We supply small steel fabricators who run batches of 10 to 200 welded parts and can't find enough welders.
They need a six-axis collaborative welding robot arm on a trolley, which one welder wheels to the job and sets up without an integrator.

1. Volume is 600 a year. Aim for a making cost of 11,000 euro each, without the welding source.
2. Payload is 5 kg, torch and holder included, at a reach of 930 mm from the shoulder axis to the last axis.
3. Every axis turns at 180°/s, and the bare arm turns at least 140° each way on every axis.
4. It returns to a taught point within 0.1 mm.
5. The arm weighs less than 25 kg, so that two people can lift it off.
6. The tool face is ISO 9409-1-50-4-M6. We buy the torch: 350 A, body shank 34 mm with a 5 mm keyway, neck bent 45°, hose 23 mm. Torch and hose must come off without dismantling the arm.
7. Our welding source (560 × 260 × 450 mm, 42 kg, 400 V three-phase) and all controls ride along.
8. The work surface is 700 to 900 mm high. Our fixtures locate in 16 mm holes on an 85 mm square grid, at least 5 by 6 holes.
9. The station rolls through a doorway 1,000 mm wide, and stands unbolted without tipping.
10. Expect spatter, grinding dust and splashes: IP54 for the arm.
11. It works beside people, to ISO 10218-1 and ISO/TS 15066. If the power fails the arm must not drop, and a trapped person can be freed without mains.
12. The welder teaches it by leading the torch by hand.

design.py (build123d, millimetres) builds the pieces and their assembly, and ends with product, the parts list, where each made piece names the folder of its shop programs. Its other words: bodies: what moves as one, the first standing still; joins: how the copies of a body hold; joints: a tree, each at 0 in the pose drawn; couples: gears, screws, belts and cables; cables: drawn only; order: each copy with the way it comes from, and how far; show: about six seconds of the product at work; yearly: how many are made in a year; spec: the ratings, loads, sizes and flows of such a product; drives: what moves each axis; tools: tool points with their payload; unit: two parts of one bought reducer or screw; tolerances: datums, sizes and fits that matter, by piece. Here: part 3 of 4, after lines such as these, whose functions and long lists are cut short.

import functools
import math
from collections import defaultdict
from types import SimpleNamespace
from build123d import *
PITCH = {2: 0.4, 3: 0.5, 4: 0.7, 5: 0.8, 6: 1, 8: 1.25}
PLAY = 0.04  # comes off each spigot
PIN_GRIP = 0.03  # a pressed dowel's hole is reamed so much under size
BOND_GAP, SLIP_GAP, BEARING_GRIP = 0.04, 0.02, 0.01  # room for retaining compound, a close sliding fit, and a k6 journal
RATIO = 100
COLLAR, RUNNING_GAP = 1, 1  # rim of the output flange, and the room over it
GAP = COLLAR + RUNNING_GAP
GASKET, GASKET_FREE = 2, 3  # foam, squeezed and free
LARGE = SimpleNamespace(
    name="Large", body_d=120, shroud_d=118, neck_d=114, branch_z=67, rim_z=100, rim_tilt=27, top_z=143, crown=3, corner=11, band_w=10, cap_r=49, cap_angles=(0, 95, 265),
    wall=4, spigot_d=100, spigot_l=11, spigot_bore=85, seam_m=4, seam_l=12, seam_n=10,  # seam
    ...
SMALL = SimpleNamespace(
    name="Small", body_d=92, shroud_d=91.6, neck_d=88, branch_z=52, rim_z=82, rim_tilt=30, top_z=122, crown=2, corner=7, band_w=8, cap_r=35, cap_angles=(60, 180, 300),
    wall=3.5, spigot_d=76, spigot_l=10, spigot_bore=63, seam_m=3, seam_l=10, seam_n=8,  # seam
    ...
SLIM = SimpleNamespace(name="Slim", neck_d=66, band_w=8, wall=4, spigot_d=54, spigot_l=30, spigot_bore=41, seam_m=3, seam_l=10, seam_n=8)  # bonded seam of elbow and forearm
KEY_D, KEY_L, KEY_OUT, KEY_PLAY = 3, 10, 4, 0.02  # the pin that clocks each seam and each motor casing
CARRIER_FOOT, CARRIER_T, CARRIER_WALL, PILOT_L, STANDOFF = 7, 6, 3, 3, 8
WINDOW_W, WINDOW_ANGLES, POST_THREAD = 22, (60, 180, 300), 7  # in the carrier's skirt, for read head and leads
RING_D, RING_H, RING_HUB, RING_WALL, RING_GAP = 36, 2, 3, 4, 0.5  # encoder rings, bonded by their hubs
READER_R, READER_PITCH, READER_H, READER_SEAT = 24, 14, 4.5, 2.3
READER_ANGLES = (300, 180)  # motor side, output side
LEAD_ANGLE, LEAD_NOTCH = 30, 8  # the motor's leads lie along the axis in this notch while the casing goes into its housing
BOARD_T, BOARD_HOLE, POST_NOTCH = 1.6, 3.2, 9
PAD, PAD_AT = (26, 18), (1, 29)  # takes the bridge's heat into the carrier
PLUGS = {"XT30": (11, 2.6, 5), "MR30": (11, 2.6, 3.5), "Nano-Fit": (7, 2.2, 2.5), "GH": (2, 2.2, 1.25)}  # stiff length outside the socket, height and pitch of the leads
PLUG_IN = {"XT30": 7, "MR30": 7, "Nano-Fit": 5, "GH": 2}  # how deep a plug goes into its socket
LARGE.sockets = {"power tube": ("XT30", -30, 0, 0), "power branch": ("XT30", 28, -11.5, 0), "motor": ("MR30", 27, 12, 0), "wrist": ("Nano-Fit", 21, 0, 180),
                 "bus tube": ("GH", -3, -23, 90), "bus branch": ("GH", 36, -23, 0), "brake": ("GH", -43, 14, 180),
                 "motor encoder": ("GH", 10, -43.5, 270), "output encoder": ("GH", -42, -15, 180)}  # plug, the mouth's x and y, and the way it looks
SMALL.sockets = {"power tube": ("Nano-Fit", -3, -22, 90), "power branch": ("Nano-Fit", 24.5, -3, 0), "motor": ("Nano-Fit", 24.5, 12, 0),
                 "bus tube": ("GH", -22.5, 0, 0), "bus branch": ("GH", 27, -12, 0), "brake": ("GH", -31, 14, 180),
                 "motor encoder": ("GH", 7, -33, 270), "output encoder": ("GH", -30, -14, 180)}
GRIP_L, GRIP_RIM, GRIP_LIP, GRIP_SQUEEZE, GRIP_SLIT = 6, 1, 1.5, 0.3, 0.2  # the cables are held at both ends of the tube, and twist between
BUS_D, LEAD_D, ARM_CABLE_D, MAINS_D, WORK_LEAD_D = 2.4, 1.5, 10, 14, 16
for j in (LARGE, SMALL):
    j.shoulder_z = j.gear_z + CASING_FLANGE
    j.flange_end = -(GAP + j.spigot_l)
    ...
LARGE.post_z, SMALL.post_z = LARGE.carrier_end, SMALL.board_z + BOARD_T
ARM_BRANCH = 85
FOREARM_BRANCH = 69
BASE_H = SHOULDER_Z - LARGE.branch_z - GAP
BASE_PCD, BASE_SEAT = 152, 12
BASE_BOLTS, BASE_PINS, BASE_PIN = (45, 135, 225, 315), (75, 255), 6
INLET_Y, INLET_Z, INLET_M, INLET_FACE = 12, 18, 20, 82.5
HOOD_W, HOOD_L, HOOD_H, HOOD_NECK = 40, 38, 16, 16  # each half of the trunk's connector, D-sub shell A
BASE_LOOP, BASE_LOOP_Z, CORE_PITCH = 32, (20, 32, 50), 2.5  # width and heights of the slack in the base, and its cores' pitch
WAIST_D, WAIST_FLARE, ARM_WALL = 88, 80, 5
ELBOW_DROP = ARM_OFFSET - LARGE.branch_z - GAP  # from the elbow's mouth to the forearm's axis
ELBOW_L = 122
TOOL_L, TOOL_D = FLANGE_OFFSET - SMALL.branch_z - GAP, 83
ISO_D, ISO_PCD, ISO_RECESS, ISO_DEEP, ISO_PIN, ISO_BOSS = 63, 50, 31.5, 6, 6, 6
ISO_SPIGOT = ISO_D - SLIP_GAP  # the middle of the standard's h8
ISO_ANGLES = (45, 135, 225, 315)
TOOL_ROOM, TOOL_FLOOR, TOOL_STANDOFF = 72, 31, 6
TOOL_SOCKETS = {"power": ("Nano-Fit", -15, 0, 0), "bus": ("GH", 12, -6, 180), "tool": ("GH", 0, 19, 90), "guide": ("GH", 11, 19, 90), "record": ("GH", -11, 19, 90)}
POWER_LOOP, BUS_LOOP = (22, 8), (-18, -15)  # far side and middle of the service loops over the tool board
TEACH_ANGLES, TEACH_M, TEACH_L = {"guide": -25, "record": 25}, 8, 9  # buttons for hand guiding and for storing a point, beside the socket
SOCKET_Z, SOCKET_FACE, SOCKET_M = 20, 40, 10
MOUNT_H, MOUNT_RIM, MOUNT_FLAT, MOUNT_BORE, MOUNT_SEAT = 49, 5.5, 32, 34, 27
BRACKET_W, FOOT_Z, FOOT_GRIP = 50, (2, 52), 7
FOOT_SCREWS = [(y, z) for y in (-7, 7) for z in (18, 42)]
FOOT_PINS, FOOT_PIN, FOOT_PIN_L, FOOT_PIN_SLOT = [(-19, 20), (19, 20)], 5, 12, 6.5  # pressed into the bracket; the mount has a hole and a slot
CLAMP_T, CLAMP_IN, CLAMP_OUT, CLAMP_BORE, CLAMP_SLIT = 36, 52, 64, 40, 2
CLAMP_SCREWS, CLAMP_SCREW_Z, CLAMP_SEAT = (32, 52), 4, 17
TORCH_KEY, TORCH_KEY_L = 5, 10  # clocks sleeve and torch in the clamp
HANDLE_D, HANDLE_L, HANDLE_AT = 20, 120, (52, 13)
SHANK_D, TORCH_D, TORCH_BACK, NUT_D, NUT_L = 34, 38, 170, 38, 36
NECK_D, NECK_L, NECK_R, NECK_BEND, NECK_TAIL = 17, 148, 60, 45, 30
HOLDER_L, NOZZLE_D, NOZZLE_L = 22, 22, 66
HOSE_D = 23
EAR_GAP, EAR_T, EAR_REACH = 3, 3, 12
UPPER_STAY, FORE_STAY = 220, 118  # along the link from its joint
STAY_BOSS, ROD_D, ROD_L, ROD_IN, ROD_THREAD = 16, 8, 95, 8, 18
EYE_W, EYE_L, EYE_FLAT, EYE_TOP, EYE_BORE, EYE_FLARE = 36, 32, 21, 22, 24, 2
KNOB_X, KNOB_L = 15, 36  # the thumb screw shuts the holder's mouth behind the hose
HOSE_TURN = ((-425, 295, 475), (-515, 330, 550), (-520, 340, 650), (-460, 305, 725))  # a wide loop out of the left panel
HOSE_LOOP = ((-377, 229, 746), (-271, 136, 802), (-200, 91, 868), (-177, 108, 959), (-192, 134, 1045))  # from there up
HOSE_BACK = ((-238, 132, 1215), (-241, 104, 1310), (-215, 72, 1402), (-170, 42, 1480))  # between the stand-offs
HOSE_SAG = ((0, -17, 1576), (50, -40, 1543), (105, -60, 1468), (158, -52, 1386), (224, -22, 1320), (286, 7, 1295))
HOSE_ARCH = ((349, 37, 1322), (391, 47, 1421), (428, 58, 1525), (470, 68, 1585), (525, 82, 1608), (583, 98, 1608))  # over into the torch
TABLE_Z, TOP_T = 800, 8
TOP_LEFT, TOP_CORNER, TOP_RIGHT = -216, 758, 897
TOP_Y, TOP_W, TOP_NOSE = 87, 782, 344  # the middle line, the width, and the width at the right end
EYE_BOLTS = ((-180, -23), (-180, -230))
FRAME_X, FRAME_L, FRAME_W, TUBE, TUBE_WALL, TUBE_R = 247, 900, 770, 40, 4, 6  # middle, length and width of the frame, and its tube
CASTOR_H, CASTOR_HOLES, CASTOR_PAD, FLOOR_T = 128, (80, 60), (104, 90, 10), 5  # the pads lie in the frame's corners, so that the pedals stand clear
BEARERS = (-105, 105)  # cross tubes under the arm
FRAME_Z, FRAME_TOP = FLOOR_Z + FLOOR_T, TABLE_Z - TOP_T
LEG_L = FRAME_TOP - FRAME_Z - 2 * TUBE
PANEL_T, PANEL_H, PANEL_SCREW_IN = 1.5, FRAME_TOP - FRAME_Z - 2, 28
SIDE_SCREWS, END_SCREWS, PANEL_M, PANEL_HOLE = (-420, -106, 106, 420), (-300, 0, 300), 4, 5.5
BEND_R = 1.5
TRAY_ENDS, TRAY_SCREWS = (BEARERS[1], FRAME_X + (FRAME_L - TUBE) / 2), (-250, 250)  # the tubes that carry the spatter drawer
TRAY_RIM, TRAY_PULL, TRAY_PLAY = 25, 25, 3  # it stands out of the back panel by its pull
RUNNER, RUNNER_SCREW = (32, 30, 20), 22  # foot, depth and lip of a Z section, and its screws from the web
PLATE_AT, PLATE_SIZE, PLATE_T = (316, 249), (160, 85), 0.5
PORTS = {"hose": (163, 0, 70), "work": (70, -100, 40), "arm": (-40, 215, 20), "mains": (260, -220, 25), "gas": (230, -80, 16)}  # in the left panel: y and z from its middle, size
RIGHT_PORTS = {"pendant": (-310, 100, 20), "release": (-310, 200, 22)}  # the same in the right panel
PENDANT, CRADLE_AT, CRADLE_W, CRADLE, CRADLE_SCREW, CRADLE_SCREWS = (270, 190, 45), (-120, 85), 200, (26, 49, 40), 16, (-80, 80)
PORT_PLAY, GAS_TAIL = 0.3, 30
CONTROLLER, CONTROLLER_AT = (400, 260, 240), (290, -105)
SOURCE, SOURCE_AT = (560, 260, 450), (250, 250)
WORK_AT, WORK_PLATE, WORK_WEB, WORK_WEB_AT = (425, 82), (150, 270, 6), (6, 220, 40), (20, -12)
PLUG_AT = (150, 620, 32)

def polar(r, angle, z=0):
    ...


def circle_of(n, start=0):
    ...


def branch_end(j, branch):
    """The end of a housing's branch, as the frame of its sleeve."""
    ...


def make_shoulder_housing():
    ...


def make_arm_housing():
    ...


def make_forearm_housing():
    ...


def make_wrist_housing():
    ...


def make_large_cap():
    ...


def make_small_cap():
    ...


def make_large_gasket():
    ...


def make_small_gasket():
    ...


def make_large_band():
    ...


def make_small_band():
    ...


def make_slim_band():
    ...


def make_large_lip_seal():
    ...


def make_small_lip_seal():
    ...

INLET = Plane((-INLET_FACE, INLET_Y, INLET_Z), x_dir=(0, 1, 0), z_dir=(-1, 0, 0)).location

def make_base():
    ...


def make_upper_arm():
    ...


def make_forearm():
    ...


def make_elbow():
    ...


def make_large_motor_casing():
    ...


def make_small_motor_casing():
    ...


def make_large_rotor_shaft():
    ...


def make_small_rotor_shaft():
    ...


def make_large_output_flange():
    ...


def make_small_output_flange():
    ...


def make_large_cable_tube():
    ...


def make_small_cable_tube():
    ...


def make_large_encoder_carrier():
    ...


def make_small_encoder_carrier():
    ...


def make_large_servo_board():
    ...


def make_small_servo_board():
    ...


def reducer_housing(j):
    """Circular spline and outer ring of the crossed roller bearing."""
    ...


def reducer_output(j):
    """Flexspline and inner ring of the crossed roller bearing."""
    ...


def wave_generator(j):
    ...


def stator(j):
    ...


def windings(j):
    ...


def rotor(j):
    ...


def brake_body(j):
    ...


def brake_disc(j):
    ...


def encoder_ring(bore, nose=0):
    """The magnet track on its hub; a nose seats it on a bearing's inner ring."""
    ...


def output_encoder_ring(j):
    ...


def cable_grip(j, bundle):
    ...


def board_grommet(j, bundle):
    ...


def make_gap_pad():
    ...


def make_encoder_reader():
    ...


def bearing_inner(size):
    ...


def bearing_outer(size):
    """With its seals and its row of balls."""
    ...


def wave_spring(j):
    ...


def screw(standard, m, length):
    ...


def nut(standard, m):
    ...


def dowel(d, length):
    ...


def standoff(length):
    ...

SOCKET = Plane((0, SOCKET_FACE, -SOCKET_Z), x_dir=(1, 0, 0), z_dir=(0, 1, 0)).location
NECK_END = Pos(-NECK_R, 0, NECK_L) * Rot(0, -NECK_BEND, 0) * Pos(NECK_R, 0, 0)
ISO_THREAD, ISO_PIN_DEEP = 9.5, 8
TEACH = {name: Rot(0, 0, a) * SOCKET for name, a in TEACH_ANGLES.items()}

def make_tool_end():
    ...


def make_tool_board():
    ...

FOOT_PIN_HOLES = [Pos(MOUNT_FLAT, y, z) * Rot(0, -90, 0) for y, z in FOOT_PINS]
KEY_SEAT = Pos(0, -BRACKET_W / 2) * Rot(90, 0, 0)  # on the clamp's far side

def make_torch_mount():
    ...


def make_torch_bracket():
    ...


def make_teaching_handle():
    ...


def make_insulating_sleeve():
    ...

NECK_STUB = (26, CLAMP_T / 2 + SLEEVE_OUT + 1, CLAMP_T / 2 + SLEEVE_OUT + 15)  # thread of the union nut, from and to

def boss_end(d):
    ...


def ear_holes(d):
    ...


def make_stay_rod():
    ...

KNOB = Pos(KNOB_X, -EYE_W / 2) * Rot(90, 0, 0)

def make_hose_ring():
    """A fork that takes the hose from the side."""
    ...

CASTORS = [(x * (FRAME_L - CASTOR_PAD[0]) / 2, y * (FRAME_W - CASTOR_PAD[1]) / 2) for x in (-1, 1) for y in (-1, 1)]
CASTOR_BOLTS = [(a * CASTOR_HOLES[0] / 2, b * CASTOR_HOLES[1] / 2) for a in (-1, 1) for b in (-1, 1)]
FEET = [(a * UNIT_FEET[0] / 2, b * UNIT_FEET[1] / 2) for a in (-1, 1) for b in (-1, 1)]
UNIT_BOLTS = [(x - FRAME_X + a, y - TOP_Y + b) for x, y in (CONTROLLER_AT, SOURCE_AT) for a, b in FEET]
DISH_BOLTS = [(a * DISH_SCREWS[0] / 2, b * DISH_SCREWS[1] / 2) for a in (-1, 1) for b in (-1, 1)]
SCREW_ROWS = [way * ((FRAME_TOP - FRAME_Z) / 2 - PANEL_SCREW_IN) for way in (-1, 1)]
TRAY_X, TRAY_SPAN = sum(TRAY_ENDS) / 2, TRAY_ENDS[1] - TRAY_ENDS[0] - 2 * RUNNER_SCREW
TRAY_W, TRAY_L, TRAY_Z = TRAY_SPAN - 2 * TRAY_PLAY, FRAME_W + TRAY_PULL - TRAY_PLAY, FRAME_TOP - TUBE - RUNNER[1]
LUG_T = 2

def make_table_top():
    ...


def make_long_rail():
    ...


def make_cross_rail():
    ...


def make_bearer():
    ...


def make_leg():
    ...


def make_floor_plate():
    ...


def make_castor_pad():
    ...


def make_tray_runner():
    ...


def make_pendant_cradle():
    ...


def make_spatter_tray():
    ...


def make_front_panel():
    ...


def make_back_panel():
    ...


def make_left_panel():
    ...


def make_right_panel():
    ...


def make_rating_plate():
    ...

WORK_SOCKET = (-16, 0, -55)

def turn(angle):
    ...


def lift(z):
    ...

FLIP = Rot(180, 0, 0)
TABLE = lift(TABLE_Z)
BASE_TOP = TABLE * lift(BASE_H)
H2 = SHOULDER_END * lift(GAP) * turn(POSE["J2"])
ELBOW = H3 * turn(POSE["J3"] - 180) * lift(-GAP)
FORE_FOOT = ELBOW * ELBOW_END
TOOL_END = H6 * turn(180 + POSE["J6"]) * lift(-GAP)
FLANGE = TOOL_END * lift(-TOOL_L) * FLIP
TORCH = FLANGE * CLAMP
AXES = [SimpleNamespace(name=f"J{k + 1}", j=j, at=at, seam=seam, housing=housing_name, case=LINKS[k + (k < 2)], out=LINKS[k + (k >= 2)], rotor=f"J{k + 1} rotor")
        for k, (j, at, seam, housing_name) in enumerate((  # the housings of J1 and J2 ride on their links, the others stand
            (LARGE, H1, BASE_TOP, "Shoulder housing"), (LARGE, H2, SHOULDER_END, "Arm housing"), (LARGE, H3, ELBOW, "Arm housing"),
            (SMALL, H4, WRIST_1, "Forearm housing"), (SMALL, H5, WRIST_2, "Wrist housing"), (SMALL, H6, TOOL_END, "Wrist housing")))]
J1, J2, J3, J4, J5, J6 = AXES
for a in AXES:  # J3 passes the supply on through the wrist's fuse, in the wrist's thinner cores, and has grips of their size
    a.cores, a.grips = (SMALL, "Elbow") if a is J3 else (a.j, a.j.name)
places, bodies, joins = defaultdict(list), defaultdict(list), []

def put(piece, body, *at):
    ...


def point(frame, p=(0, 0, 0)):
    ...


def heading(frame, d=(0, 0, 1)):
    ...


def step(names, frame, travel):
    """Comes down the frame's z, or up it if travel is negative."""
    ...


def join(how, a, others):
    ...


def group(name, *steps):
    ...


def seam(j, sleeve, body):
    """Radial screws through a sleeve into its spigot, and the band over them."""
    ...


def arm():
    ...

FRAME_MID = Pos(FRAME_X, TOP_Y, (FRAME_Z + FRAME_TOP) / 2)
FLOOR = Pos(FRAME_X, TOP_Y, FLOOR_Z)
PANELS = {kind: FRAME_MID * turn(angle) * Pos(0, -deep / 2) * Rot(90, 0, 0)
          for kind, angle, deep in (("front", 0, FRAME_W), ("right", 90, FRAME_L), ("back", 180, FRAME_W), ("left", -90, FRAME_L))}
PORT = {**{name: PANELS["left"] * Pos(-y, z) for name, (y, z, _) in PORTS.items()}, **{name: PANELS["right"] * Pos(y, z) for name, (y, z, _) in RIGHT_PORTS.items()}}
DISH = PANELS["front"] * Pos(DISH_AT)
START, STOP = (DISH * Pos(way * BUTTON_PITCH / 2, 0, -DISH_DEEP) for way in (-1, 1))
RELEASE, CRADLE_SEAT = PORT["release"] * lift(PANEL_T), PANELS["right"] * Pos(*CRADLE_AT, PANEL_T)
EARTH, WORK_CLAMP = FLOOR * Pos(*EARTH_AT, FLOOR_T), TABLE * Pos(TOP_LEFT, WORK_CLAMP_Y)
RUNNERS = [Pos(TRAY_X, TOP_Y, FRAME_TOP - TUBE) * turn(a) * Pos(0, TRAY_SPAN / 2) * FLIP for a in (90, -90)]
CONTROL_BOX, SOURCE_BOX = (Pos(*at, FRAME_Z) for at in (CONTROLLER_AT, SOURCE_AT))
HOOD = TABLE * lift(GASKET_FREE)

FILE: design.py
def trolley():
    on = lambda piece, *at: put(piece, "trolley", *at)
    x, y, z = FRAME_L / 2 - TUBE / 2, FRAME_W / 2 - TUBE / 2, LEG_L / 2 + TUBE / 2
    floor, top, frame = on("Floor plate", FLOOR), on("Table top", TABLE), []
    legs = on("Leg", *[FRAME_MID * Pos(a * x, b * y) * Rot(0, 90, 0) for a in (-1, 1) for b in (-1, 1)])
    for level, plate in ((Rot(0, 180, 0), floor), (Location(), top)):
        long = on("Long rail", *[FRAME_MID * level * turn(a) * Pos(0, -y, z) for a in (0, 180)])
        cross = on("Cross rail", *[FRAME_MID * level * turn(a) * Pos(0, -x, z) for a in (90, 270)])
        cross += on("Bearer", *[Pos(at, TOP_Y, FRAME_TOP - TUBE / 2) * turn(90) for at in BEARERS]) if plate is top else []
        frame += [step(long, TABLE, 60), step(cross, TABLE, 60), step(top if plate is top else legs, TABLE, 60)]
        join("weld", plate, long + cross)
        join("weld", long[:1], cross + legs[0::2])
        join("weld", long[1:], cross + legs[1::2])
    castors = [FLOOR * Pos(*at, -CASTOR_PAD[2]) * turn(180 * (at[0] > 0)) for at in CASTORS]
    pads, forks, wheels = (on(f"Castor {piece}", *castors) for piece in ("pad", "fork", "wheel"))
    join("weld", floor, pads)
    inside = [{"put": on(unit, at), "path": [[0, 0, TUBE + 10], [0, way * FRAME_W / 2, 0]]} for unit, at, way in (("Welding source", SOURCE_BOX, 1), ("Controller", CONTROL_BOX, -1))]
    inside += [{"put": on(piece, where), "path": [[0, 0, 2 * TUBE], [-150, 0, 0]]} for piece, where in (("Earth lug", EARTH), ("Earth screw", EARTH * lift(LUG_T)))]
    inside.append(step(on("Earth nut", EARTH * lift(-FLOOR_T) * FLIP), TABLE, -20))
    runners, tray = on("Tray runner", *RUNNERS), on("Spatter tray", Pos(TRAY_X, TOP_Y + (TRAY_PULL + TRAY_PLAY) / 2, TRAY_Z))
    join("rests", tray, runners)
    drawer = [{"put": runners, "path": [[0, 0, -20], [0, 0, -60]]},
              step(on("Panel screw", *[at * Pos(x, -RUNNER_SCREW, PANEL_T) for at in RUNNERS for x in TRAY_SCREWS]), TABLE, -15)]
    sheets = {kind: on(f"{kind.title()} panel", at) for kind, at in PANELS.items()}
    plate = on("Rating plate", PANELS["front"] * Pos(*PLATE_AT, PANEL_T))
    join("glue", sheets["front"], plate)
    front = group("front", step(sheets["front"], DISH, 0.1), step(plate, DISH, 10), step(on("Recessed dish", DISH), DISH, -20),
                  step(on("Dish screw", *[DISH * Pos(*at, PANEL_T) for at in DISH_BOLTS]), DISH, 15), step(on("Start button", START), DISH, 40),
                  step(on("Emergency stop", STOP) + on("Emergency stop head", STOP), DISH, 40), step(on("Contact block", START, STOP), DISH, -20))
    glands = lambda *names: [s for name in names for s in (step(on(f"{name.title()} cable gland", PORT[name] * lift(PANEL_T)), PORT[name], 15),
                                                           step(on(f"{name.title()} gland nut", PORT[name] * FLIP), PORT[name], -15))]
    grommets = on("Hose grommet", PORT["hose"]) + on("Work lead grommet", PORT["work"])
    join("press", sheets["left"], grommets)
    left = group("left", step(sheets["left"], PORT["hose"], 0.1), step(grommets, PORT["hose"], 10),
                 step(on("Gas coupling", PORT["gas"] * lift(PANEL_T)), PORT["gas"], 40), step(on("Gas coupling nut", PORT["gas"] * FLIP), PORT["gas"], -40), *glands("arm", "mains"))
    cradle, bolts = on("Pendant cradle", CRADLE_SEAT), [CRADLE_SEAT * Pos(x, -CRADLE_SCREW) for x in CRADLE_SCREWS]
    right = group("right", step(sheets["right"], RELEASE, 0.1), step(on("Brake release switch", RELEASE), RELEASE, 20), step(on("Contact block", RELEASE * lift(2 - PANEL_T)), RELEASE, -20),
                  *glands("pendant"), step(cradle, RELEASE, 20), step(on("Panel screw", *[at * lift(PANEL_T) for at in bolts]), RELEASE, 15),
                  step(on("Cradle nut", *[at * lift(-PANEL_T) * FLIP for at in bolts]), RELEASE, -15))
    pendant, work_clamp = on("Teach pendant", CRADLE_SEAT * lift(CRADLE[1] - PENDANT[2] - BEND_R)), on("Work clamp", WORK_CLAMP)
    join("rests", pendant, cradle)
    join("clamp", work_clamp, top)
    skins = []
    for kind, at in PANELS.items():
        holes = [at * Pos(u, v, PANEL_T) for u in (SIDE_SCREWS if kind in ("front", "back") else END_SCREWS) for v in SCREW_ROWS]
        skins += [step([f"@{kind}"] if kind != "back" else sheets[kind], at, 80), step(on("Panel screw", *holes), at, 15)]
    base, pins = on("Base", TABLE), on("Base pin", *[TABLE * Pos(polar(BASE_PCD / 2, a, -TOP_T)) for a in BASE_PINS])
    foam, connector = on("Base gasket", TABLE), on("Trunk plug", HOOD) + on("Trunk socket", HOOD * turn(180))
    join("press", top, pins)
    join("glue", base, foam)  # self-adhesive
    join("rests", connector, foam)
    return [step(floor, TABLE, 0.1), step(pads, TABLE, -20), *frame, *[step([fork, wheel], TABLE, -20) for fork, wheel in zip(forks, wheels)],
            step(on("Castor screw", *[at * Pos(*hole, -3) * FLIP for at in castors for hole in CASTOR_BOLTS]), TABLE, -CASTOR_H), *drawer, *inside,
            step(on("Unit screw", *[FLOOR * Pos(at) * FLIP for at in UNIT_BOLTS]), TABLE, -15), front, left, right, *skins, step(tray, PANELS["back"], TRAY_L),
            {"put": pendant, "path": [[0, 0, CRADLE[2] + 5], [250, 0, 0]]}, step(work_clamp, PANELS["left"], 30), step(on("Mains plug", Pos(PLUG_AT)), TABLE, 20),
            step(on("Eye bolt", *[TABLE * Pos(at) for at in EYE_BOLTS]), TABLE, 15), step(pins, TABLE, 15),
            group("base", step(base, TABLE, 0.1), step(on("Base socket", TABLE * INLET), INLET, 20), step(foam, TABLE, -10)), step(["@base"], TABLE, 20),
            step(on("Base screw", *[TABLE * Pos(polar(BASE_PCD / 2, a, BASE_SEAT)) for a in BASE_BOLTS]), TABLE, 50), step(on("Base plug", TABLE * INLET), INLET, 15),
            step(connector, TABLE, BASE_H)]  # mated under the hanging arm, and laid into the base


TIP = TORCH * NECK_END * lift(NECK_TAIL)


def torch_set():
    on = lambda piece, *at: put(piece, "tool", *at)
    foot, pinch = FLANGE * Rot(0, 90, 0), TORCH * Rot(-90, 0, 0)
    bracket, sleeve, body = on("Torch bracket", FLANGE), on("Insulating sleeve", TORCH * lift(-CLAMP_T / 2)), on("Torch body", TORCH)
    pins, key = on("Bracket pin", *[FLANGE * at * lift(-FOOT_PIN_L / 2) for at in FOOT_PIN_HOLES]), on("Torch key", TORCH * KEY_SEAT * lift(-TORCH_KEY_L))
    join("clamp", sleeve, bracket + body)
    join("press", bracket, pins + key)
    return [step(on("Tool pin", FLANGE * Pos(ISO_PCD / 2, 0, -ISO_PIN_DEEP)), FLANGE, 15),  # m6 in H7; the mount shuts it in
            step(on("Torch mount", FLANGE), FLANGE, 20), step(on("Mount screw", *[FLANGE * Pos(polar(ISO_PCD / 2, a, MOUNT_SEAT)) for a in ISO_ANGLES]), FLANGE, 60),
            group("bracket", step(bracket, foot, 0.1), step(pins, foot, -15), step(sleeve, TORCH, -55), step(key, pinch, -15)),
            step(["@bracket"], foot, 20), step(on("Bracket screw", *[FLANGE * Pos(MOUNT_FLAT + FOOT_GRIP, y, z) * Rot(0, 90, 0) for y, z in FOOT_SCREWS]), foot, 45),
            step(body, TORCH, -75),
            step(on("Pinch screw", *[TORCH * Pos(x, CLAMP_SEAT, CLAMP_SCREW_Z) * Rot(-90, 0, 0) for x in CLAMP_SCREWS]), pinch, 45),
            step(on("Torch neck", TORCH) + on("Tip holder", TIP) + on("Gas nozzle", TIP * lift(HOLDER_L)), TORCH, 20),
            step(on("Handle stud", TORCH * Pos(*HANDLE_AT, -CLAMP_T / 2 - 10) * FLIP), TORCH, -15), step(on("Teaching handle", TORCH * Pos(*HANDLE_AT, -CLAMP_T / 2) * FLIP), TORCH, -15)]


STAYS = {"Upper": ("upper arm", WAIST_D, H2 * branch_end(LARGE, UPPER_STAY) * turn(90)), "Fore": ("forearm", SLIM.neck_d, FORE_FOOT * lift(FORE_STAY - ELBOW_L) * turn(90))}
EYES = {name: at * Pos(boss_end(d) + ROD_L - 2 * ROD_IN + EYE_FLAT, 0) for name, (_, d, at) in STAYS.items()}


def stand_offs():
    steps = []
    for (name, (body, d, at)), link in zip(STAYS.items(), ("Upper arm-1", "Forearm-1")):
        rod, knob = at * Pos(boss_end(d) - ROD_IN, 0) * Rot(0, 90, 0), EYES[name] * FLIP * KNOB
        for half, side, way in (("pipe clamp", at, 1), ("clamp back", at * turn(180), -1)):
            lining, strap = put(f"{name} clamp lining", body, side), put(f"{name} {half}", body, side)
            join("clamp", lining, [link, *strap])
            steps += [step(lining, rod, way * d), step(strap, rod, way * d)]
        steps += [step(put("Clamp screw", body, *[at * hole * lift(EAR_GAP / 2 + EAR_T) for hole in ear_holes(d)]), rod, -d), step(put("Stay rod", body, rod), rod, 15),
                  *[step(put("Stay nut", body, rod * seat), rod, ROD_L) for seat in (lift(ROD_IN), lift(ROD_L - ROD_IN) * FLIP)], step(put("Hose ring", body, EYES[name] * FLIP), rod, 15),
                  step(put("Thumb screw", body, knob), knob, KNOB_L + 5)]
    return steps


def workpiece():
    work = put("Workpiece", "trolley", TABLE * Pos(WORK_AT))
    join("rests", work, ["Table top-1"])
    return step(work, TABLE, 20)


order = [*trolley(), *arm(), step(["@arm"], TABLE, 30), *seam(LARGE, BASE_TOP, "trolley"), *[s for a in AXES for s in a.closing], *torch_set(), *stand_offs(), workpiece()]

# ================================================================ cable ways
X_WAY, Y_WAY, Z_WAY = (1, 0, 0), (0, 1, 0), (0, 0, 1)
TOOL_BOARD_TOP = TOOL_STANDOFF - TOOL_FLOOR + BOARD_T


def way(body, frame, *points):
    """Points (place, heading) of a cable in a piece's frame."""
    return [[body, point(frame, p), heading(frame, d)] for p, d in points]


def back(points):
    return [[body, p, [-v for v in d]] for body, p, d in points[::-1]]


def against(d):
    return tuple(-v for v in d)


DROP = against(Z_WAY)
CORES = {"plus": (1, "red rubber"), "minus": (-1, "black rubber"), "bus": (0, "#6a3d9a rubber")}


def bend_radius(d):
    return 3 * d + 0.5


def swerve(start, end, d):
    """An S between two parallel runs."""
    a, b, d = Vector(start), Vector(end), Vector(d)
    chord = (b - a).normalized()
    return [(tuple(a), tuple(d)), (tuple((a + b) / 2), tuple(chord * 2 * chord.dot(d) - d)), (tuple(b), tuple(d))]


def u_turn(start, end, d):
    """A half circle between two runs that go opposite ways."""
    a, b, d = Vector(start), Vector(end), Vector(d)
    return [(tuple(a), tuple(d)), (tuple((a + b) / 2 + d * (b - a).length / 2), tuple(b - a)), (tuple(b), tuple(-d))]


def plug(socket, board_top, pin=0):
    """A lead's straight start: its place in the socket, the end of its plug's stiff length, and its heading."""
    kind, x, y, angle = socket
    (tail, height, pitch), frame = PLUGS[kind], Pos(x, y, board_top) * turn(angle)
    across = pin * pitch / 2
    return Vector(point(frame, (-PLUG_IN[kind], across, height))), Vector(point(frame, (tail, across, height))), Vector(polar(1, angle))


def over_edge(j, socket, d, pin=0, reach=None):
    """Out of a socket, and down past the board's edge: at x = reach, or as near to the cap as leads may lie."""
    seat, tail, ahead = plug(j.sockets[socket], j.board_z + BOARD_T, pin)
    r, along = bend_radius(d), tail.X * ahead.X + tail.Y * ahead.Y
    reach = reach or math.sqrt(j.rise ** 2 - tail.X ** 2 - tail.Y ** 2 + along ** 2)
    bend = tail + ahead * (reach - r - along)
    return [(tuple(seat), tuple(ahead)), (tuple(bend), tuple(ahead)), (tuple(bend + ahead * r - Vector(0, 0, r)), DROP)]


def trunk_size(a, core):
    return BUS_D if core == "bus" else a.cores.wire


def through_tube(a, core):
    """From a joint's board over into its grommet, down the cable tube, and out of the grip in the output flange."""
    j, pin, d = a.j, CORES[core][0], trunk_size(a, core)
    power, top, r = j.sockets["wrist" if a is J3 else "power tube"], j.board_z + BOARD_T, bend_radius(d)
    off = (a.cores.bundle - d) / 2  # the three lie against each other and against the grip's bore
    lane = lambda z: Vector(point(turn(power[3]), (-math.sqrt(off ** 2 - d ** 2 / 4), pin * d / 2, z) if pin else (off, 0, z)))
    seat, tail, ahead = plug(power if pin else j.sockets["bus tube"], top, pin)
    mouth = lane(top + GRIP_RIM)
    arch = [(tuple(seat), tuple(ahead)), *swerve(tail, mouth - ahead * r + Vector(0, 0, r), ahead), (tuple(mouth), DROP), (tuple(lane(j.carrier_z)), DROP)]
    return way(a.case, a.at, *arch) + way(a.out, a.at, *[(tuple(lane(z)), DROP) for z in (j.gear_z, j.flange_end - GRIP_RIM)])


def down_side(a, core):
    """From a joint's board past its flat, down to below the carrier."""
    j, pin = a.j, CORES[core][0]
    bus_x = j.sockets["bus branch"][1] + PLUGS["GH"][0] + bend_radius(BUS_D)
    points = over_edge(j, "power branch", j.wire, pin, j.drop) if pin else over_edge(j, "bus branch", BUS_D, 0, bus_x)
    (x, y, _), _ = points[-1]
    return [*points, ((x, y, j.carrier_z), DROP)]


def into_branch(a, core, reach):
    points = down_side(a, core)
    (x, y, _), _ = points[-1]
    r = reach - x
    return way(a.case, a.at, *points, *[((x, y, a.j.branch_z + r), DROP)] * (a.j.branch_z + r < a.j.carrier_z - 1), ((reach, y, a.j.branch_z), X_WAY))


def round_corner(a, core, end):
    """Down the side to where the bend into the next joint's grip begins."""
    x, y, z = point(a.at.inverse(), end[1])
    drop = min(a.j.drop, x - bend_radius(BUS_D) - (a.j.bundle - BUS_D) / 2) + z - a.j.branch_z
    *points, (start, _) = down_side(a, core)
    return way(a.case, a.at, *points, *swerve(start, (drop, y, z + x - drop), DROP))


def base_loops(side):
    """From the base's socket to the trunk's connector, and from that toward J1's grip, with slack to mate it while the arm hangs 150 above its seat."""
    (low, middle, high), y, z, r = BASE_LOOP_Z, HOOD_L + 2, GASKET_FREE + HOOD_H / 2, BASE_LOOP / 2
    pigtail = [((-BASE_LOOP - r, INLET_Y + side, INLET_Z), X_WAY), ((side - BASE_LOOP, INLET_Y - r, INLET_Z), against(Y_WAY)),
               *u_turn((side - BASE_LOOP, -y, z), (-side, -y, z), against(Y_WAY)), ((-side, -HOOD_L, z), Y_WAY)]
    coil = [((-side, HOOD_L, z), Y_WAY), *u_turn((-side, y, z), (BASE_LOOP + side, y, low), Y_WAY), *u_turn((BASE_LOOP + side, -r, middle), (-side, -r, high), against(Y_WAY))]
    return way("trolley", TABLE * INLET, ((side, 0, -12), DROP)) + way("trolley", TABLE, *pigtail), way("trolley", TABLE, *coil)


def tool_loop(core, start):
    """From J6's grip once round to the tool board, so that the plugs are reached while the tool end stands 50 off its flange."""
    pin, r = CORES[core][0], bend_radius(trunk_size(J6, core))
    (x, y, z), (far, middle), out = point(TOOL_END.inverse(), start[1]), POWER_LOOP if pin else BUS_LOOP, Vector(Y_WAY) * (1 if pin else -1)
    seat, tail, ahead = plug(TOOL_SOCKETS["power" if pin else "bus"], TOOL_BOARD_TOP, pin)
    corner = (far - x - out.Y * abs(middle - tail.Y), tail.Y, z - r if pin else tail.Z)
    return way("tool", TOOL_END, ((x, y + out.Y * r, z - r), tuple(out)), *u_turn((x, middle, z - r), (far - x, middle, z - r), out),
               *[(tuple(p), tuple(-ahead)) for p in (corner, tail, seat)])

def trunk(core):
    """The eight lengths of a power core or of the bus cable, from the base's socket to the tool board."""
    pin, finish = CORES[core]
    side, tubes = CORE_PITCH * pin, {a.name: through_tube(a, core) for a in AXES}
    pigtail, coil = base_loops(side)
    bend = way("forearm", ELBOW, ((0, side, -30), DROP), ((50, side, -ELBOW_DROP + 2), (1, 0, -0.15)), ((ELBOW_L, side, -ELBOW_DROP), X_WAY))
    runs = [(J1, pigtail), (J1, coil + back(tubes["J1"])), (J1, round_corner(J1, core, tubes["J2"][-1]) + back(tubes["J2"])),
            (J2, into_branch(J2, core, ARM_BRANCH) + back(into_branch(J3, core, ARM_BRANCH))), (J3, tubes["J3"] + bend + back(into_branch(J4, core, FOREARM_BRANCH))),
            (J4, tubes["J4"] + back(round_corner(J5, core, tubes["J4"][-1]))), (J5, tubes["J5"] + back(round_corner(J6, core, tubes["J5"][-1]))),
            (J6, tubes["J6"] + tool_loop(core, tubes["J6"][-1]))]
    return [cable(trunk_size(a, core), finish, points) for a, points in runs]


def cable(d, finish, points):
    return {"d": d, "finish": finish, "through": points}


def leads(a):
    """From the joint's board to its motor, its brake and both encoders."""
    j, found = a.j, []

    def round_edge(socket, d, pin, reach, frame, start, out):
        """Over the board's edge, down to out on the frame's x, and in along it to start."""
        (x, y, z), r = start, bend_radius(d)
        *points, (top, _) = over_edge(j, socket, d, pin, reach)
        inward = heading(frame, against(X_WAY))
        return way(a.case, a.at, *points, *swerve(top, point(frame, (out, y, z + r)), DROP), *[(point(frame, (u, y, z)), inward) for u in (out - r, x)])

    coil_r = j.stator_d / 2 - j.rim
    for k in (-1, 0, 1):  # the three phases
        found.append(cable(j.wire, "#e07b18 rubber", round_edge("motor", j.wire, 2 * k, j.drop - 1, turn(LEAD_ANGLE), (coil_r, k * j.wire, j.coil_end - 2), coil_r + bend_radius(j.wire) + 1)))
    across = WINDOW_W / 2 - 3
    for socket, angle, start in (("brake", WINDOW_ANGLES[1], (math.sqrt(j.brake_d ** 2 / 4 - across ** 2), -across, j.brake_end - 5)),
                                 ("motor encoder", READER_ANGLES[0], (READER_R + 4, -across, j.carrier_z - READER_H + 1))):
        found.append(cable(LEAD_D, "grey rubber", round_edge(socket, LEAD_D, 0, None, turn(angle), start, j.rise - 1)))
    seat, tail, ahead = plug(j.sockets["output encoder"], j.board_z + BOARD_T)  # in one turn round the board's edge
    head = Vector(point(turn(READER_ANGLES[1]), (READER_R + 4, across, j.carrier_end + 1.5)))
    x, r = 7.5 - j.rise, math.hypot(head.Y - tail.Y, head.Z - tail.Z) / 2
    loop = [(seat, ahead), (Vector(x, tail.Y, tail.Z), ahead), (Vector(x - r, (head.Y + tail.Y) / 2, (head.Z + tail.Z) / 2), Vector(0, head.Y - tail.Y, head.Z - tail.Z)),
            (Vector(x, head.Y, head.Z), -ahead), (head, -ahead)]
    return [*found, cable(LEAD_D, "grey rubber", way(a.case, a.at, *[(tuple(p), tuple(d)) for p, d in loop]))]


def tool_leads():
    """From the tool board to the tool socket and both buttons."""
    found = []
    for name, d, at, behind in (("tool", 3, SOCKET, 9), *[(name, LEAD_D, at, TEACH_L) for name, at in TEACH.items()]):
        seat, _, ahead = plug(TOOL_SOCKETS[name], TOOL_BOARD_TOP)
        found.append(cable(d, "grey rubber", way("tool", TOOL_END, (tuple(seat), tuple(ahead))) + way("tool", TOOL_END * at, ((0, 0, -behind), Z_WAY))))
    return found


def outer_cables():
    fixed = lambda frame, *points: way("trolley", frame, *points)
    left, rear = against(X_WAY), Y_WAY
    leaves = lambda port: fixed(PORT[port], ((0, 0, -15), Z_WAY), ((0, 0, 30), Z_WAY))
    source_end, control_end = -SOURCE[0] / 2, -CONTROLLER[0] / 2
    behind = lambda port: fixed(SOURCE_BOX, ((source_end, *point(SOURCE_BOX.inverse() * PORT[port])[1:]), left))
    hose = (behind("hose") + leaves("hose") + [["trolley", list(p)] for p in HOSE_TURN + HOSE_LOOP]
            + way("upper arm", EYES["Upper"], ((0, 0, -EYE_L / 2), Z_WAY), ((0, 0, EYE_L / 2), Z_WAY)) + [["upper arm", list(p)] for p in HOSE_BACK]
            + way("forearm", EYES["Fore"], ((0, 0, -EYE_L / 2), Z_WAY), ((0, 0, EYE_L / 2), Z_WAY)) + [["forearm", list(p)] for p in HOSE_SAG]
            + [["tool", list(p)] for p in HOSE_ARCH] + way("tool", TORCH, ((0, 0, -TORCH_BACK), Z_WAY)))
    arm_cable = (fixed(CONTROL_BOX, ((control_end, 60, 180), left)) + fixed(PORT["arm"], ((0, -130, -130), (0, 1, 0.3))) + leaves("arm")
                 + fixed(TABLE, ((TOP_LEFT - 70, 44, -50), Z_WAY), ((TOP_LEFT, 32, 16), (1, -0.2, 0))) + fixed(TABLE * INLET, ((0, 0, 29), DROP)))
    mains = (behind("mains") + leaves("mains")
             + fixed(Pos(PLUG_AT), ((-440, -150, 60), (0, 1, -0.8)), ((-280, 0, MAINS_D / 2 - PLUG_AT[2]), X_WAY), ((0, 0, 0), X_WAY)))
    gas = behind("gas") + fixed(PORT["gas"], ((0, 0, PANEL_T - GAS_TAIL), Z_WAY))
    work = (behind("work") + leaves("work") + fixed(PORT["work"], ((0, -60, 90), (0, -1, 0)), ((0, -200, 90), (0, -1, 0)), ((0, -260, 150), Z_WAY), ((0, -200, 210), rear), ((0, 0, 210), rear))
            + fixed(WORK_CLAMP * Pos(WORK_SOCKET), ((0, 0, -30), Z_WAY), ((0, 0, 0), Z_WAY)))
    to_right = lambda y: fixed(CONTROL_BOX, ((-control_end - 40, y, CONTROLLER[2]), Z_WAY))
    inlet = 15 - PENDANT[0] / 2
    pendant = (to_right(-110) + leaves("pendant") + fixed(PORT["pendant"], ((0, -40, 70), (0, -1, 0)), ((-15, -330, 70), (0, -1, 0)), ((28, -375, 65), X_WAY))
               + fixed(CRADLE_SEAT, ((inlet, -315, 60), rear), ((inlet, 0, PENDANT[2] / 2), rear)))
    to_front = lambda button, x: fixed(CONTROL_BOX, ((x, 20, CONTROLLER[2]), Z_WAY)) + fixed(button, ((0, 0, -46), Z_WAY))
    between = lambda x: fixed(CONTROL_BOX, ((x, CONTROLLER[1] / 2, 150), rear)) + fixed(SOURCE_BOX, ((x + CONTROLLER_AT[0] - SOURCE_AT[0], -SOURCE[1] / 2, 150), rear))
    return [cable(HOSE_D, "black rubber", hose), cable(ARM_CABLE_D, "black rubber", arm_cable), cable(MAINS_D, "black rubber", mains), cable(11, "blue rubber", gas),
            cable(5, "grey rubber", to_front(START, 35)), cable(6, "yellow rubber", to_front(STOP, 95)), cable(8, "black rubber", between(-80)), cable(6, "grey rubber", between(80)),
            cable(4, "#7fae2b rubber", fixed(SOURCE_BOX, ((source_end, 10, 40), left)) + fixed(EARTH, ((24, 0, 2.5), left))),
            cable(WORK_LEAD_D, "black rubber", work), cable(ARM_CABLE_D, "grey rubber", pendant),
            cable(5, "grey rubber", to_right(-70) + fixed(RELEASE, ((0, 0, 2 - PANEL_T - 46), Z_WAY)))]


# ================================================================ the pieces
BLUE, TROLLEY = "#0a62c4 paint", "#26282b paint"


def made(material, finish, *names, **more):
    return {name: {"folder": name.lower().replace(" ", "_"), "material": material, "finish": finish, **more} for name in names}


def thread(male, d, start, end, pitch=None):
    return {"male": male, "d": d, "pitch": pitch or PITCH[d], "from": list(start), "to": list(end)}


def axial(male, d, z0, z1, pitch=None, frame=Location()):
    return thread(male, d, point(frame, (0, 0, z0)), point(frame, (0, 0, z1)), pitch)


def unit(name, material, finish, grams=None, *threads):
    return {"bought": name, "material": material, "finish": finish, **({"grams": grams} if grams else {}), **({"threads": list(threads)} if threads else {})}


def post(length):
    return unit(f"male-female hexagon standoff M3 x {length} + 6, 5.5 across flats, brass", "brass C360", "nickel", None,
                axial(True, 3, 0, -6), axial(False, 3, length, length - min(6, length - 0.5)))


def joint_pieces(j):
    gear = f"hollow strain wave reducer size {j.size}, ratio {RATIO}, high torque, with crossed roller bearing and lip seals"
    motor = f"frameless torque motor {j.stator_d} x {j.stack}, bore {j.rotor_bore}, {j.torque} N m at {j.amps} A, twice that for a second, 3000 rpm on 48 V"
    brake = f"spring-applied brake {j.brake_nm} N m, 48 V {48 ** 2 / j.brake_ohms:.1f} W"
    holes = lambda m, pcd, angles, z0, z1: [axial(False, m, z0, z1, frame=Pos(polar(pcd / 2, a))) for a in angles]
    bought = {
        "circular spline and bearing": unit(gear, "bearing steel 100Cr6", "steel", j.gear_grams[0]),
        "flexspline and output ring": unit(gear, "alloy steel 42CrMo4", "steel", j.gear_grams[1], *holes(j.gear_m, j.out_pcd, j.gear_angles, j.out_z, j.out_z + 2 * j.gear_m + 0.5)),
        "wave generator": unit(gear, "bearing steel 100Cr6", "steel", j.gear_grams[2], *holes(3, j.in_pcd, circle_of(6), j.in_z, j.in_z - 5)),
        "stator": unit(motor, "electrical steel M270-35A", "steel", j.motor_grams[0]), "winding": unit(motor, "copper", "copper", j.motor_grams[1]),
        "rotor": unit(motor, "mild steel S235", "nickel", j.motor_grams[2]),
        "brake": unit(brake, "mild steel S235", "zinc steel", j.brake_grams[0]), "brake disc": unit(brake, "mild steel S235", "#6b5a48 plastic", j.brake_grams[1]),
        "motor encoder ring": unit(f"magnetic encoder ring, absolute 17 bit, {RING_D} x {j.ring_bore}, on a plain hub for bonding", "stainless steel 430", "dark grey plastic", 20),
        "output encoder ring": unit(f"magnetic encoder ring, absolute 19 bit, {RING_D} x {j.tube_d}, on a plain hub for bonding", "stainless steel 430", "dark grey plastic", 22),
        "wave spring": {**unit(f"wave spring washer for bearing {j.rear}, strip {j.spring_w} x {j.spring_t}, free height {j.spring_free}", "spring steel", "blackened steel"), "flexible": True},
        **{f"{kind} bearing {side} ring": {"bought": f"BEARING {size}"} for kind, size in (("rotor", j.rear), ("tube", j.steady)) for side in ("inner", "outer")},
        "cap post": post(j.post), "reducer screw": {"bought": f"ISO4762 M{j.gear_m}x{j.gear_l}"}, "output screw": {"bought": f"ISO4762 M{j.gear_m}x{j.out_l}"},
        "rotor screw": {"bought": f"ISO4762 M3x{j.rotor_l}"}, "brake screw": {"bought": f"ISO4762 M3x{j.stack_l}"}, "seam screw": {"bought": f"ISO10642 M{j.seam_m}x{j.seam_l}"}}
    own = lambda *names: [f"{j.name} {name}" for name in names]
    return {**made("aluminium 6061-T6", "aluminium", *own("motor casing", "encoder carrier")), **made("aluminium 7075-T6", "aluminium", *own("rotor shaft", "output flange")),
            **made("stainless steel 304", "stainless steel", *own("cable tube")), **made("PC-ABS V0", "#f1f1ee plastic", *own("cap")),
            **made("foam", "white foam", *own("gasket")), **made("rubber NBR", "black rubber", *own("lip seal")), **made("FR4", "green plastic", *own("servo board")),
            **{f"{j.name} {name}": entry for name, entry in bought.items()}}


def grips(a):
    j, bundle = a.j, a.cores.bundle
    return {f"{a.grips} cable grip": unit(f"slit rubber cable plug for a bore of {j.tube_d - 2}, cable {bundle}", "rubber EPDM", "black rubber"),
            f"{a.grips} board grommet": unit(f"slit rubber grommet for a {j.board_bore} mm hole, {j.board_bore} x {bundle}, {BOARD_T} mm panel", "rubber EPDM", "black rubber")}


def pipe_clamp(name, d):
    ears = [axial(False, 5, -EAR_GAP / 2, -EAR_GAP / 2 - EAR_T, frame=hole) for hole in ear_holes(d)]
    boss = thread(False, ROD_D, (boss_end(d), 0, 0), (boss_end(d) - ROD_IN - 2, 0, 0))
    return {f"{name} pipe clamp": unit(f"pipe clamp {d}, half with M8 boss", "stainless steel 304", "stainless steel", None, boss, *ears),
            f"{name} clamp back": unit(f"pipe clamp {d}, plain half", "stainless steel 304", "stainless steel"),
            f"{name} clamp lining": unit(f"rubber lining for pipe clamp {d}", "rubber EPDM", "black rubber")}


def gland(name, cable_d):
    m = {**PORTS, **RIGHT_PORTS}[name.lower()][2]
    return {f"{name} cable gland": unit(f"cable gland M{m} x 1.5 for {cable_d} mm", "PA6", "black plastic", None, axial(True, m, 0, -9, 1.5)),
            f"{name} gland nut": unit(f"gland lock nut M{m} x 1.5", "PA6", "black plastic", None, axial(False, m, 0, 5, 1.5))}


UNIT_THREADS = [axial(False, 6, 0, 10, frame=Pos(at)) for at in FEET]
NECK, STOP_UNIT, CASTOR = "MIG torch neck 45 degrees, 350 A, with tip and nozzle", "emergency stop 22 mm, two channels", "swivel castor 100 with total brake, 150 kg"
TRUNK_UNIT = "mixed D-sub connector pair 7W2, two poles of 40 A and five of 5 A, in plastic hoods with jack screws"
pieces = {
    # The castings are heat treated to T6 before they are machined
    **made("aluminium A356", BLUE, "Base", "Shoulder housing", "Arm housing", "Upper arm", "Elbow", "Forearm", "Forearm housing", "Wrist housing"),
    **joint_pieces(LARGE), **joint_pieces(SMALL), **made("rubber NBR", "black rubber", "Large band", "Small band", "Slim band"),
    **grips(J1), **grips(J3), **grips(J4), **made("foam", "black foam", "Base gasket"),
    "Trunk plug": unit(TRUNK_UNIT, "ABS", "black plastic", 25), "Trunk socket": unit(TRUNK_UNIT, "ABS", "black plastic", 25),
    **made("FR4", "green plastic", "Tool board"), **made("aluminium 6061-T6", "aluminium", "Tool end", "Torch mount", "Torch bracket", "Teaching handle"),
    **made("phenolic laminate", "black plastic", "Insulating sleeve"),
    **made("alloy steel 42CrMo4", "zinc steel", "Stay rod", threads=[axial(True, ROD_D, 0, ROD_THREAD), axial(True, ROD_D, ROD_L, ROD_L - ROD_THREAD)]),
    **made("aluminium 6061-T6", "#5577ad anodised aluminium", "Hose ring", threads=[thread(False, ROD_D, (-EYE_FLAT, 0, 0), (-EYE_BORE / 2, 0, 0))]),
    **made("mild steel S235", "#34363a steel", "Table top"),  # dark plate, oiled and not painted, so that the arc's current comes back through it
    **made("mild steel S235", TROLLEY, "Floor plate", "Long rail", "Cross rail", "Bearer", "Leg", "Castor pad"),
    **made("steel DC01", "#1b1c1e paint", "Front panel", "Back panel", "Left panel", "Right panel", "Pendant cradle"), **made("aluminium 5052-H32", "aluminium", "Rating plate"),
    **made("galvanised steel DX51D", "zinc steel", "Spatter tray", "Tray runner"),
    "Cap screw": unit("sealing screw M3 x 6, socket head, with an O-ring under its head", "bolt steel 23MnB4", "blackened steel", None, axial(True, 3, 0, -6)),
    "Encoder reader": unit("magnetic encoder read head, SPI, 3.3 V", "PBT-GF30", "black plastic", 2), "Gap pad": unit(f"thermal gap pad {PAD[0]} x {PAD[1]}, 6 W/m K, self-adhesive", "silicone", "grey rubber"),
    "Board standoff": post(STANDOFF), "Tool standoff": post(TOOL_STANDOFF),
    "Tool socket": unit("M8 panel socket, 8 poles, IP67", "brass C360", "nickel", 8, axial(True, SOCKET_M, 0, -9, 1)),
    "Teach button": unit("sealed push button M8 x 0.75, IP67, 24 V, with lead and plug", "stainless steel 303", "stainless steel", 4, axial(True, TEACH_M, 0, -TEACH_L, 0.75)),
    "Base socket": unit("M17 hybrid panel socket, 63 V, two poles of 25 A and five of 3 A, IP67", "brass C360", "nickel", 35, axial(True, INLET_M, 0, -12, 1.5), axial(True, INLET_M, 3, 8, 1)),
    "Base plug": unit("M17 hybrid cable plug, 63 V, two poles of 25 A and five of 3 A, IP67", "brass C360", "nickel", 50, axial(False, INLET_M, 3.5, 8, 1)),
    "Torch body": unit("MIG machine torch body with keyway, air cooled, 350 A, on its hose", "PA6-GF30", "black plastic", 480, axial(True, *NECK_STUB, 1.5)),
    "Torch key": unit(f"insulating dowel {TORCH_KEY} x {TORCH_KEY_L}, glass epoxy", "FR4", "#b5b98a plastic"),
    "Torch neck": unit(NECK, "stainless steel 304", "#3a3a3c paint", 330, axial(False, *NECK_STUB, 1.5)), "Tip holder": unit(NECK, "brass C360", "brass", 90),
    "Gas nozzle": unit(NECK, "copper", "#8d8478 paint", 50), **pipe_clamp("Upper", WAIST_D), **pipe_clamp("Fore", SLIM.neck_d),
    "Thumb screw": unit(f"star thumb screw M5 x {KNOB_L}, plain shank", "PA6", "#c8281e plastic", 8, axial(True, 5, 9 - KNOB_L, -KNOB_L)),
    "Eye bolt": unit("eye bolt M6", "steel C45", "zinc steel", None, axial(True, 6, 0, 1 - TOP_T)),
    "Castor fork": unit(CASTOR, "steel DC01", "zinc steel", 650), "Castor wheel": unit(CASTOR, "TPU", "#55585c plastic", 250),
    "Controller": unit("robot controller 230 V, 48 V 15 A out (25 A for a second), 48 V 1 A for the brakes and 48 V 1 A for the logic with back-up battery, with electronic fuses, "
                       "braking shunt, two-channel safety processor and relay, guard terminals, mains fuse and switch", "steel DC01", "#c9cbcc paint", 12000, *UNIT_THREADS),
    "Teach pendant": unit("teach pendant 24 V with touch screen, three-position enabling switch, mode key and emergency stop", "PC-ABS", "#3a3d42 plastic", 1400),
    "Welding source": unit("MIG/MAG welding source 400 V, 350 A, with wire feeder, gas valve, thermal cut-out, earth wire current monitor, main switch and fused 230 V outlet", "steel DC01", "#1d4f91 paint", 42000, *UNIT_THREADS),
    "Recessed dish": unit("recessed control dish 160 x 90 for two 22 mm operators", "steel DC01", "#1b1c1e paint", 420, *[axial(False, 4, 0, -4, frame=Pos(at)) for at in DISH_BOLTS]),
    "Start button": unit("illuminated push button 22 mm, 24 V", "PC", "#19b25a plastic", 18, axial(True, 22, 0, -13, 1.5)),
    "Brake release switch": unit("key switch 22 mm, 48 V, two positions, key free only at off", "zinc", "chrome", 60, axial(True, 22, 0, -13, 1.5)),
    "Emergency stop": unit(STOP_UNIT, "PA6", "#f2c200 plastic", 20, axial(True, 22, 0, -13, 1.5)), "Emergency stop head": unit(STOP_UNIT, "PA6", "#d2231a plastic", 10),
    "Contact block": unit("switch contact blocks with fixing ring for 22 mm operators, 60 V 6 A", "PA6", "black plastic", 35, axial(False, 22, -2, -8, 1.5)),
    **{f"{name} grommet": unit(f"slit rubber grommet for a {PORTS[port][2]} mm hole, {PORTS[port][2]} x {d}, {PANEL_T} mm panel", "rubber EPDM", "black rubber")
       for name, port, d in (("Hose", "hose", HOSE_D), ("Work lead", "work", WORK_LEAD_D))},
    **gland("Arm", ARM_CABLE_D), **gland("Mains", MAINS_D), **gland("Pendant", ARM_CABLE_D),
    "Gas coupling": unit("bulkhead quick coupling for shielding gas, self-closing, M16 x 1.5, with hose tail", "brass C360", "brass", 85, axial(True, 16, 0, -12, 1.5)),
    "Gas coupling nut": unit("lock nut M16 x 1.5, brass", "brass C360", "brass", None, axial(False, 16, 0, 5, 1.5)),
    "Earth lug": unit("crimp ring terminal M6, 4-6 mm2", "copper", "tin"), "Work clamp": unit("welding earth screw clamp 400 A, for 70 mm2", "brass CW617N", "brass", 520),
    "Workpiece": {**unit("steel T-joint to be welded", "mild steel S235", "steel"), "prop": True},  # the user's own, neither bought nor made here
    "Mains plug": unit("mains plug IEC 60309, 400 V 32 A, 3P+N+PE", "PA6", "#c8281e plastic", 230),
    # Socket head screws are class 12.9, countersunk and button heads 10.9. All screws, studs, posts and rods of arm, torch set and stand-offs go in with
    # thread lock, but for those that a user opens (caps, pinch and thumb screws)
    **{name: {"bought": size} for name, size in {
        "Reader screw": "ISO4762 M2x6", "Cover screw": "ISO4762 M3x6", "Base screw": "ISO4762 M8x20", "Mount screw": "ISO4762 M6x35", "Bracket screw": "ISO4762 M5x16",
        "Pinch screw": "ISO4762 M5x30", "Handle stud": "ISO4026 M8x20", "Castor screw": "ISO4762 M8x12", "Unit screw": "ISO4762 M6x12",
        "Earth screw": "ISO4762 M6x16", "Earth nut": "ISO7040 M6", "Stay nut": "ISO4032 M8", "Cradle nut": "ISO4032 M4",
        "Key pin": f"ISO2338 {KEY_D}x{KEY_L}", "Bracket pin": f"ISO2338 {FOOT_PIN}x{FOOT_PIN_L}",
        "Panel screw": "ISO7380 M4x8", "Clamp screw": "ISO7380 M5x10", "Dish screw": "ISO7380 M4x6", "Base pin": "ISO2338 6x16", "Tool pin": "ISO2338 6x16"}.items()}}


def standard(name):
    """A screw, nut or dowel, from its entry in the list of pieces."""
    norm, size = pieces[name]["bought"].split()
    sizes = [int(v) for v in size.lstrip("M").split("x")]
    return dowel(*sizes) if norm == "ISO2338" else nut(norm, *sizes) if norm in ("ISO4032", "ISO7040") else screw(norm, *sizes)


def fit(d, z, size, **more):
    return {"at": [0, 0, z], "d": round(d, 2), "size": size, **more}


def joint_tolerances(j):
    """The fits that centre the output encoder's ring, the seam's spigot, and the seal in its bore."""
    seat, general = j.tube_d - PIN_GRIP, {"general": "ISO 2768-mK"}
    return {f"{j.name} output flange": {**general, "datums": [[0, j.out_d / 2 - 2, j.out_z], [0, j.out_d / 2, j.out_z / 2]],
                                        "features": [fit(j.out_d, j.out_z / 2, "H7"), fit(seat, 0, "H6", position=0.02), fit(j.spigot_d - PLAY, -GAP - 2, "h7"),
                                                     fit(j.seal_d - BOND_GAP, 0.3 - RUNNING_GAP, "h8", position=0.1)]},
            **{a.housing: {**general, "datums": [[0, j.gear_pcd / 2, j.shoulder_z], [0, j.casing_d / 2, j.shoulder_z + j.rib / 2]],
                           "features": [fit(j.casing_d, j.shoulder_z + j.rib / 2, "H7"), fit(j.shroud_bore, 0, "H9", position=0.05, ra=0.8)]} for a in AXES if a.j is j},
            f"{j.name} cable tube": {**general, "datums": [[0, j.tube_d / 2, j.gear_z]], "features": [fit(j.tube_d, j.gear_z, "h5", ra=0.8)]}}


tolerances = {**joint_tolerances(LARGE), **joint_tolerances(SMALL),
              "Tool end": {"general": "ISO 2768-mK", "datums": [[0, SMALL.spigot_d / 2 + 2, 0], [0, SMALL.spigot_d / 2, -SMALL.band_w]],
                           "features": [fit(SMALL.spigot_d, -SMALL.band_w, "H7"), fit(ISO_SPIGOT, ISO_BOSS / 2 - TOOL_L, "js7"), fit(ISO_RECESS, ISO_DEEP / 2 - TOOL_L, "H7")]},
              "Torch mount": {"general": "ISO 2768-mK", "datums": [[0, ISO_PCD / 2, 0], [0, ISO_D / 2, -MOUNT_RIM / 2]], "features": [fit(ISO_D, -MOUNT_RIM / 2, "H7")]}}


def pose(angles, seconds, **how):
    return {"move": {a.name: angle for a, angle in zip(AXES, angles)}, "seconds": seconds, **how}


def copies(name, piece=None):
    piece = standard(name) if piece is None else piece
    return [at * piece for at in places[name]]


if __name__ == "__main__":
    assembly = Compound(children=[
        *copies("Base", make_base()),  # Base
        *copies("Shoulder housing", make_shoulder_housing()),  # Shoulder housing
        *copies("Arm housing", make_arm_housing()),  # Arm housing
        *copies("Upper arm", make_upper_arm()),  # Upper arm
        *copies("Elbow", make_elbow()),  # Elbow
        *copies("Forearm", make_forearm()),  # Forearm
        *copies("Forearm housing", make_forearm_housing()),  # Forearm housing
        *copies("Wrist housing", make_wrist_housing()),  # Wrist housing
        *copies("Large motor casing", make_large_motor_casing()),  # Large motor casing
        *copies("Large encoder carrier", make_large_encoder_carrier()),  # Large encoder carrier
        *copies("Large rotor shaft", make_large_rotor_shaft()),  # Large rotor shaft
        *copies("Large output flange", make_large_output_flange()),  # Large output flange
        *copies("Large cable tube", make_large_cable_tube()),  # Large cable tube
        *copies("Large cap", make_large_cap()),  # Large cap
        *copies("Large gasket", make_large_gasket()),  # Large gasket
        *copies("Large lip seal", make_large_lip_seal()),  # Large lip seal
        *copies("Large circular spline and bearing", reducer_housing(LARGE)),  # Large circular spline and bearing
        *copies("Large flexspline and output ring", reducer_output(LARGE)),  # Large flexspline and output ring
        *copies("Large wave generator", wave_generator(LARGE)),  # Large wave generator
        *copies("Large stator", stator(LARGE)),  # Large stator
        *copies("Large winding", windings(LARGE)),  # Large winding
        *copies("Large rotor", rotor(LARGE)),  # Large rotor
        *copies("Large brake", brake_body(LARGE)),  # Large brake
        *copies("Large brake disc", brake_disc(LARGE)),  # Large brake disc
        *copies("Large motor encoder ring", encoder_ring(LARGE.ring_bore)),  # Large motor encoder ring
        *copies("Large output encoder ring", output_encoder_ring(LARGE)),  # Large output encoder ring
        *copies("Large wave spring", wave_spring(LARGE)),  # Large wave spring
        *copies("Large rotor bearing inner ring", bearing_inner(LARGE.rear)),  # Large rotor bearing inner ring
        *copies("Large rotor bearing outer ring", bearing_outer(LARGE.rear)),  # Large rotor bearing outer ring
        *copies("Large tube bearing inner ring", bearing_inner(LARGE.steady)),  # Large tube bearing inner ring
        *copies("Large tube bearing outer ring", bearing_outer(LARGE.steady)),  # Large tube bearing outer ring
        *copies("Large cable grip", cable_grip(LARGE, LARGE.bundle)),  # Large cable grip
        *copies("Large board grommet", board_grommet(LARGE, LARGE.bundle)),  # Large board grommet
        *copies("Elbow cable grip", cable_grip(LARGE, SMALL.bundle)),  # Elbow cable grip
        *copies("Elbow board grommet", board_grommet(LARGE, SMALL.bundle)),  # Elbow board grommet
        *copies("Large servo board", make_large_servo_board()),  # Large servo board
        *copies("Large cap post", standoff(LARGE.post)),  # Large cap post
        *copies("Large reducer screw"),  # Large reducer screw
        *copies("Large output screw"),  # Large output screw
        *copies("Large rotor screw"),  # Large rotor screw
        *copies("Large brake screw"),  # Large brake screw
        *copies("Large seam screw"),  # Large seam screw
        *copies("Small motor casing", make_small_motor_casing()),  # Small motor casing
        *copies("Small encoder carrier", make_small_encoder_carrier()),  # Small encoder carrier
        *copies("Small rotor shaft", make_small_rotor_shaft()),  # Small rotor shaft
        *copies("Small output flange", make_small_output_flange()),  # Small output flange
        *copies("Small cable tube", make_small_cable_tube()),  # Small cable tube
        *copies("Small cap", make_small_cap()),  # Small cap
        *copies("Small gasket", make_small_gasket()),  # Small gasket
        *copies("Small lip seal", make_small_lip_seal()),  # Small lip seal
        *copies("Small circular spline and bearing", reducer_housing(SMALL)),  # Small circular spline and bearing
        *copies("Small flexspline and output ring", reducer_output(SMALL)),  # Small flexspline and output ring
        *copies("Small wave generator", wave_generator(SMALL)),  # Small wave generator
        *copies("Small stator", stator(SMALL)),  # Small stator
        *copies("Small winding", windings(SMALL)),  # Small winding
        *copies("Small rotor", rotor(SMALL)),  # Small rotor
        *copies("Small brake", brake_body(SMALL)),  # Small brake
        *copies("Small brake disc", brake_disc(SMALL)),  # Small brake disc
        *copies("Small motor encoder ring", encoder_ring(SMALL.ring_bore)),  # Small motor encoder ring
        *copies("Small output encoder ring", output_encoder_ring(SMALL)),  # Small output encoder ring
        *copies("Small wave spring", wave_spring(SMALL)),  # Small wave spring
        *copies("Small rotor bearing inner ring", bearing_inner(SMALL.rear)),  # Small rotor bearing inner ring
        *copies("Small rotor bearing outer ring", bearing_outer(SMALL.rear)),  # Small rotor bearing outer ring
        *copies("Small tube bearing inner ring", bearing_inner(SMALL.steady)),  # Small tube bearing inner ring
        *copies("Small tube bearing outer ring", bearing_outer(SMALL.steady)),  # Small tube bearing outer ring
        *copies("Small cable grip", cable_grip(SMALL, SMALL.bundle)),  # Small cable grip
        *copies("Small board grommet", board_grommet(SMALL, SMALL.bundle)),  # Small board grommet
        *copies("Small servo board", make_small_servo_board()),  # Small servo board
        *copies("Small cap post", standoff(SMALL.post)),  # Small cap post
        *copies("Small reducer screw"),  # Small reducer screw
        *copies("Small output screw"),  # Small output screw
        *copies("Small rotor screw"),  # Small rotor screw
        *copies("Small brake screw"),  # Small brake screw
        *copies("Small seam screw"),  # Small seam screw
        *copies("Large band", make_large_band()),  # Large band
        *copies("Small band", make_small_band()),  # Small band
        *copies("Slim band", make_slim_band()),  # Slim band
        *copies("Tool board", make_tool_board()),  # Tool board
        *copies("Tool end", make_tool_end()),  # Tool end
        *copies("Torch mount", make_torch_mount()),  # Torch mount
        *copies("Torch bracket", make_torch_bracket()),  # Torch bracket
        *copies("Teaching handle", make_teaching_handle()),  # Teaching handle
        *copies("Insulating sleeve", make_insulating_sleeve()),  # Insulating sleeve
        *copies("Stay rod", make_stay_rod()),  # Stay rod
        *copies("Hose ring", make_hose_ring()),  # Hose ring
        *copies("Table top", make_table_top()),  # Table top
        *copies("Floor plate", make_floor_plate()),  # Floor plate
        *copies("Long rail", make_long_rail()),  # Long rail
        *copies("Cross rail", make_cross_rail()),  # Cross rail
        *copies("Bearer", make_bearer()),  # Bearer
        *copies("Leg", make_leg()),  # Leg
        *copies("Front panel", make_front_panel()),  # Front panel
        *copies("Back panel", make_back_panel()),  # Back panel
        *copies("Left panel", make_left_panel()),  # Left panel
        *copies("Right panel", make_right_panel()),  # Right panel
        *copies("Rating plate", make_rating_plate()),  # Rating plate
        *copies("Spatter tray", make_spatter_tray()),  # Spatter tray
        *copies("Tray runner", make_tray_runner()),  # Tray runner
        *copies("Pendant cradle", make_pendant_cradle()),  # Pendant cradle
        *copies("Castor pad", make_castor_pad()),  # Castor pad
        *copies("Cap screw", screw("ISO4762", 3, 6)),  # Cap screw
        *copies("Encoder reader", make_encoder_reader()),  # Encoder reader
        *copies("Gap pad", make_gap_pad()),  # Gap pad
        *copies("Board standoff", standoff(STANDOFF)),  # Board standoff
        *copies("Tool standoff", standoff(TOOL_STANDOFF)),  # Tool standoff
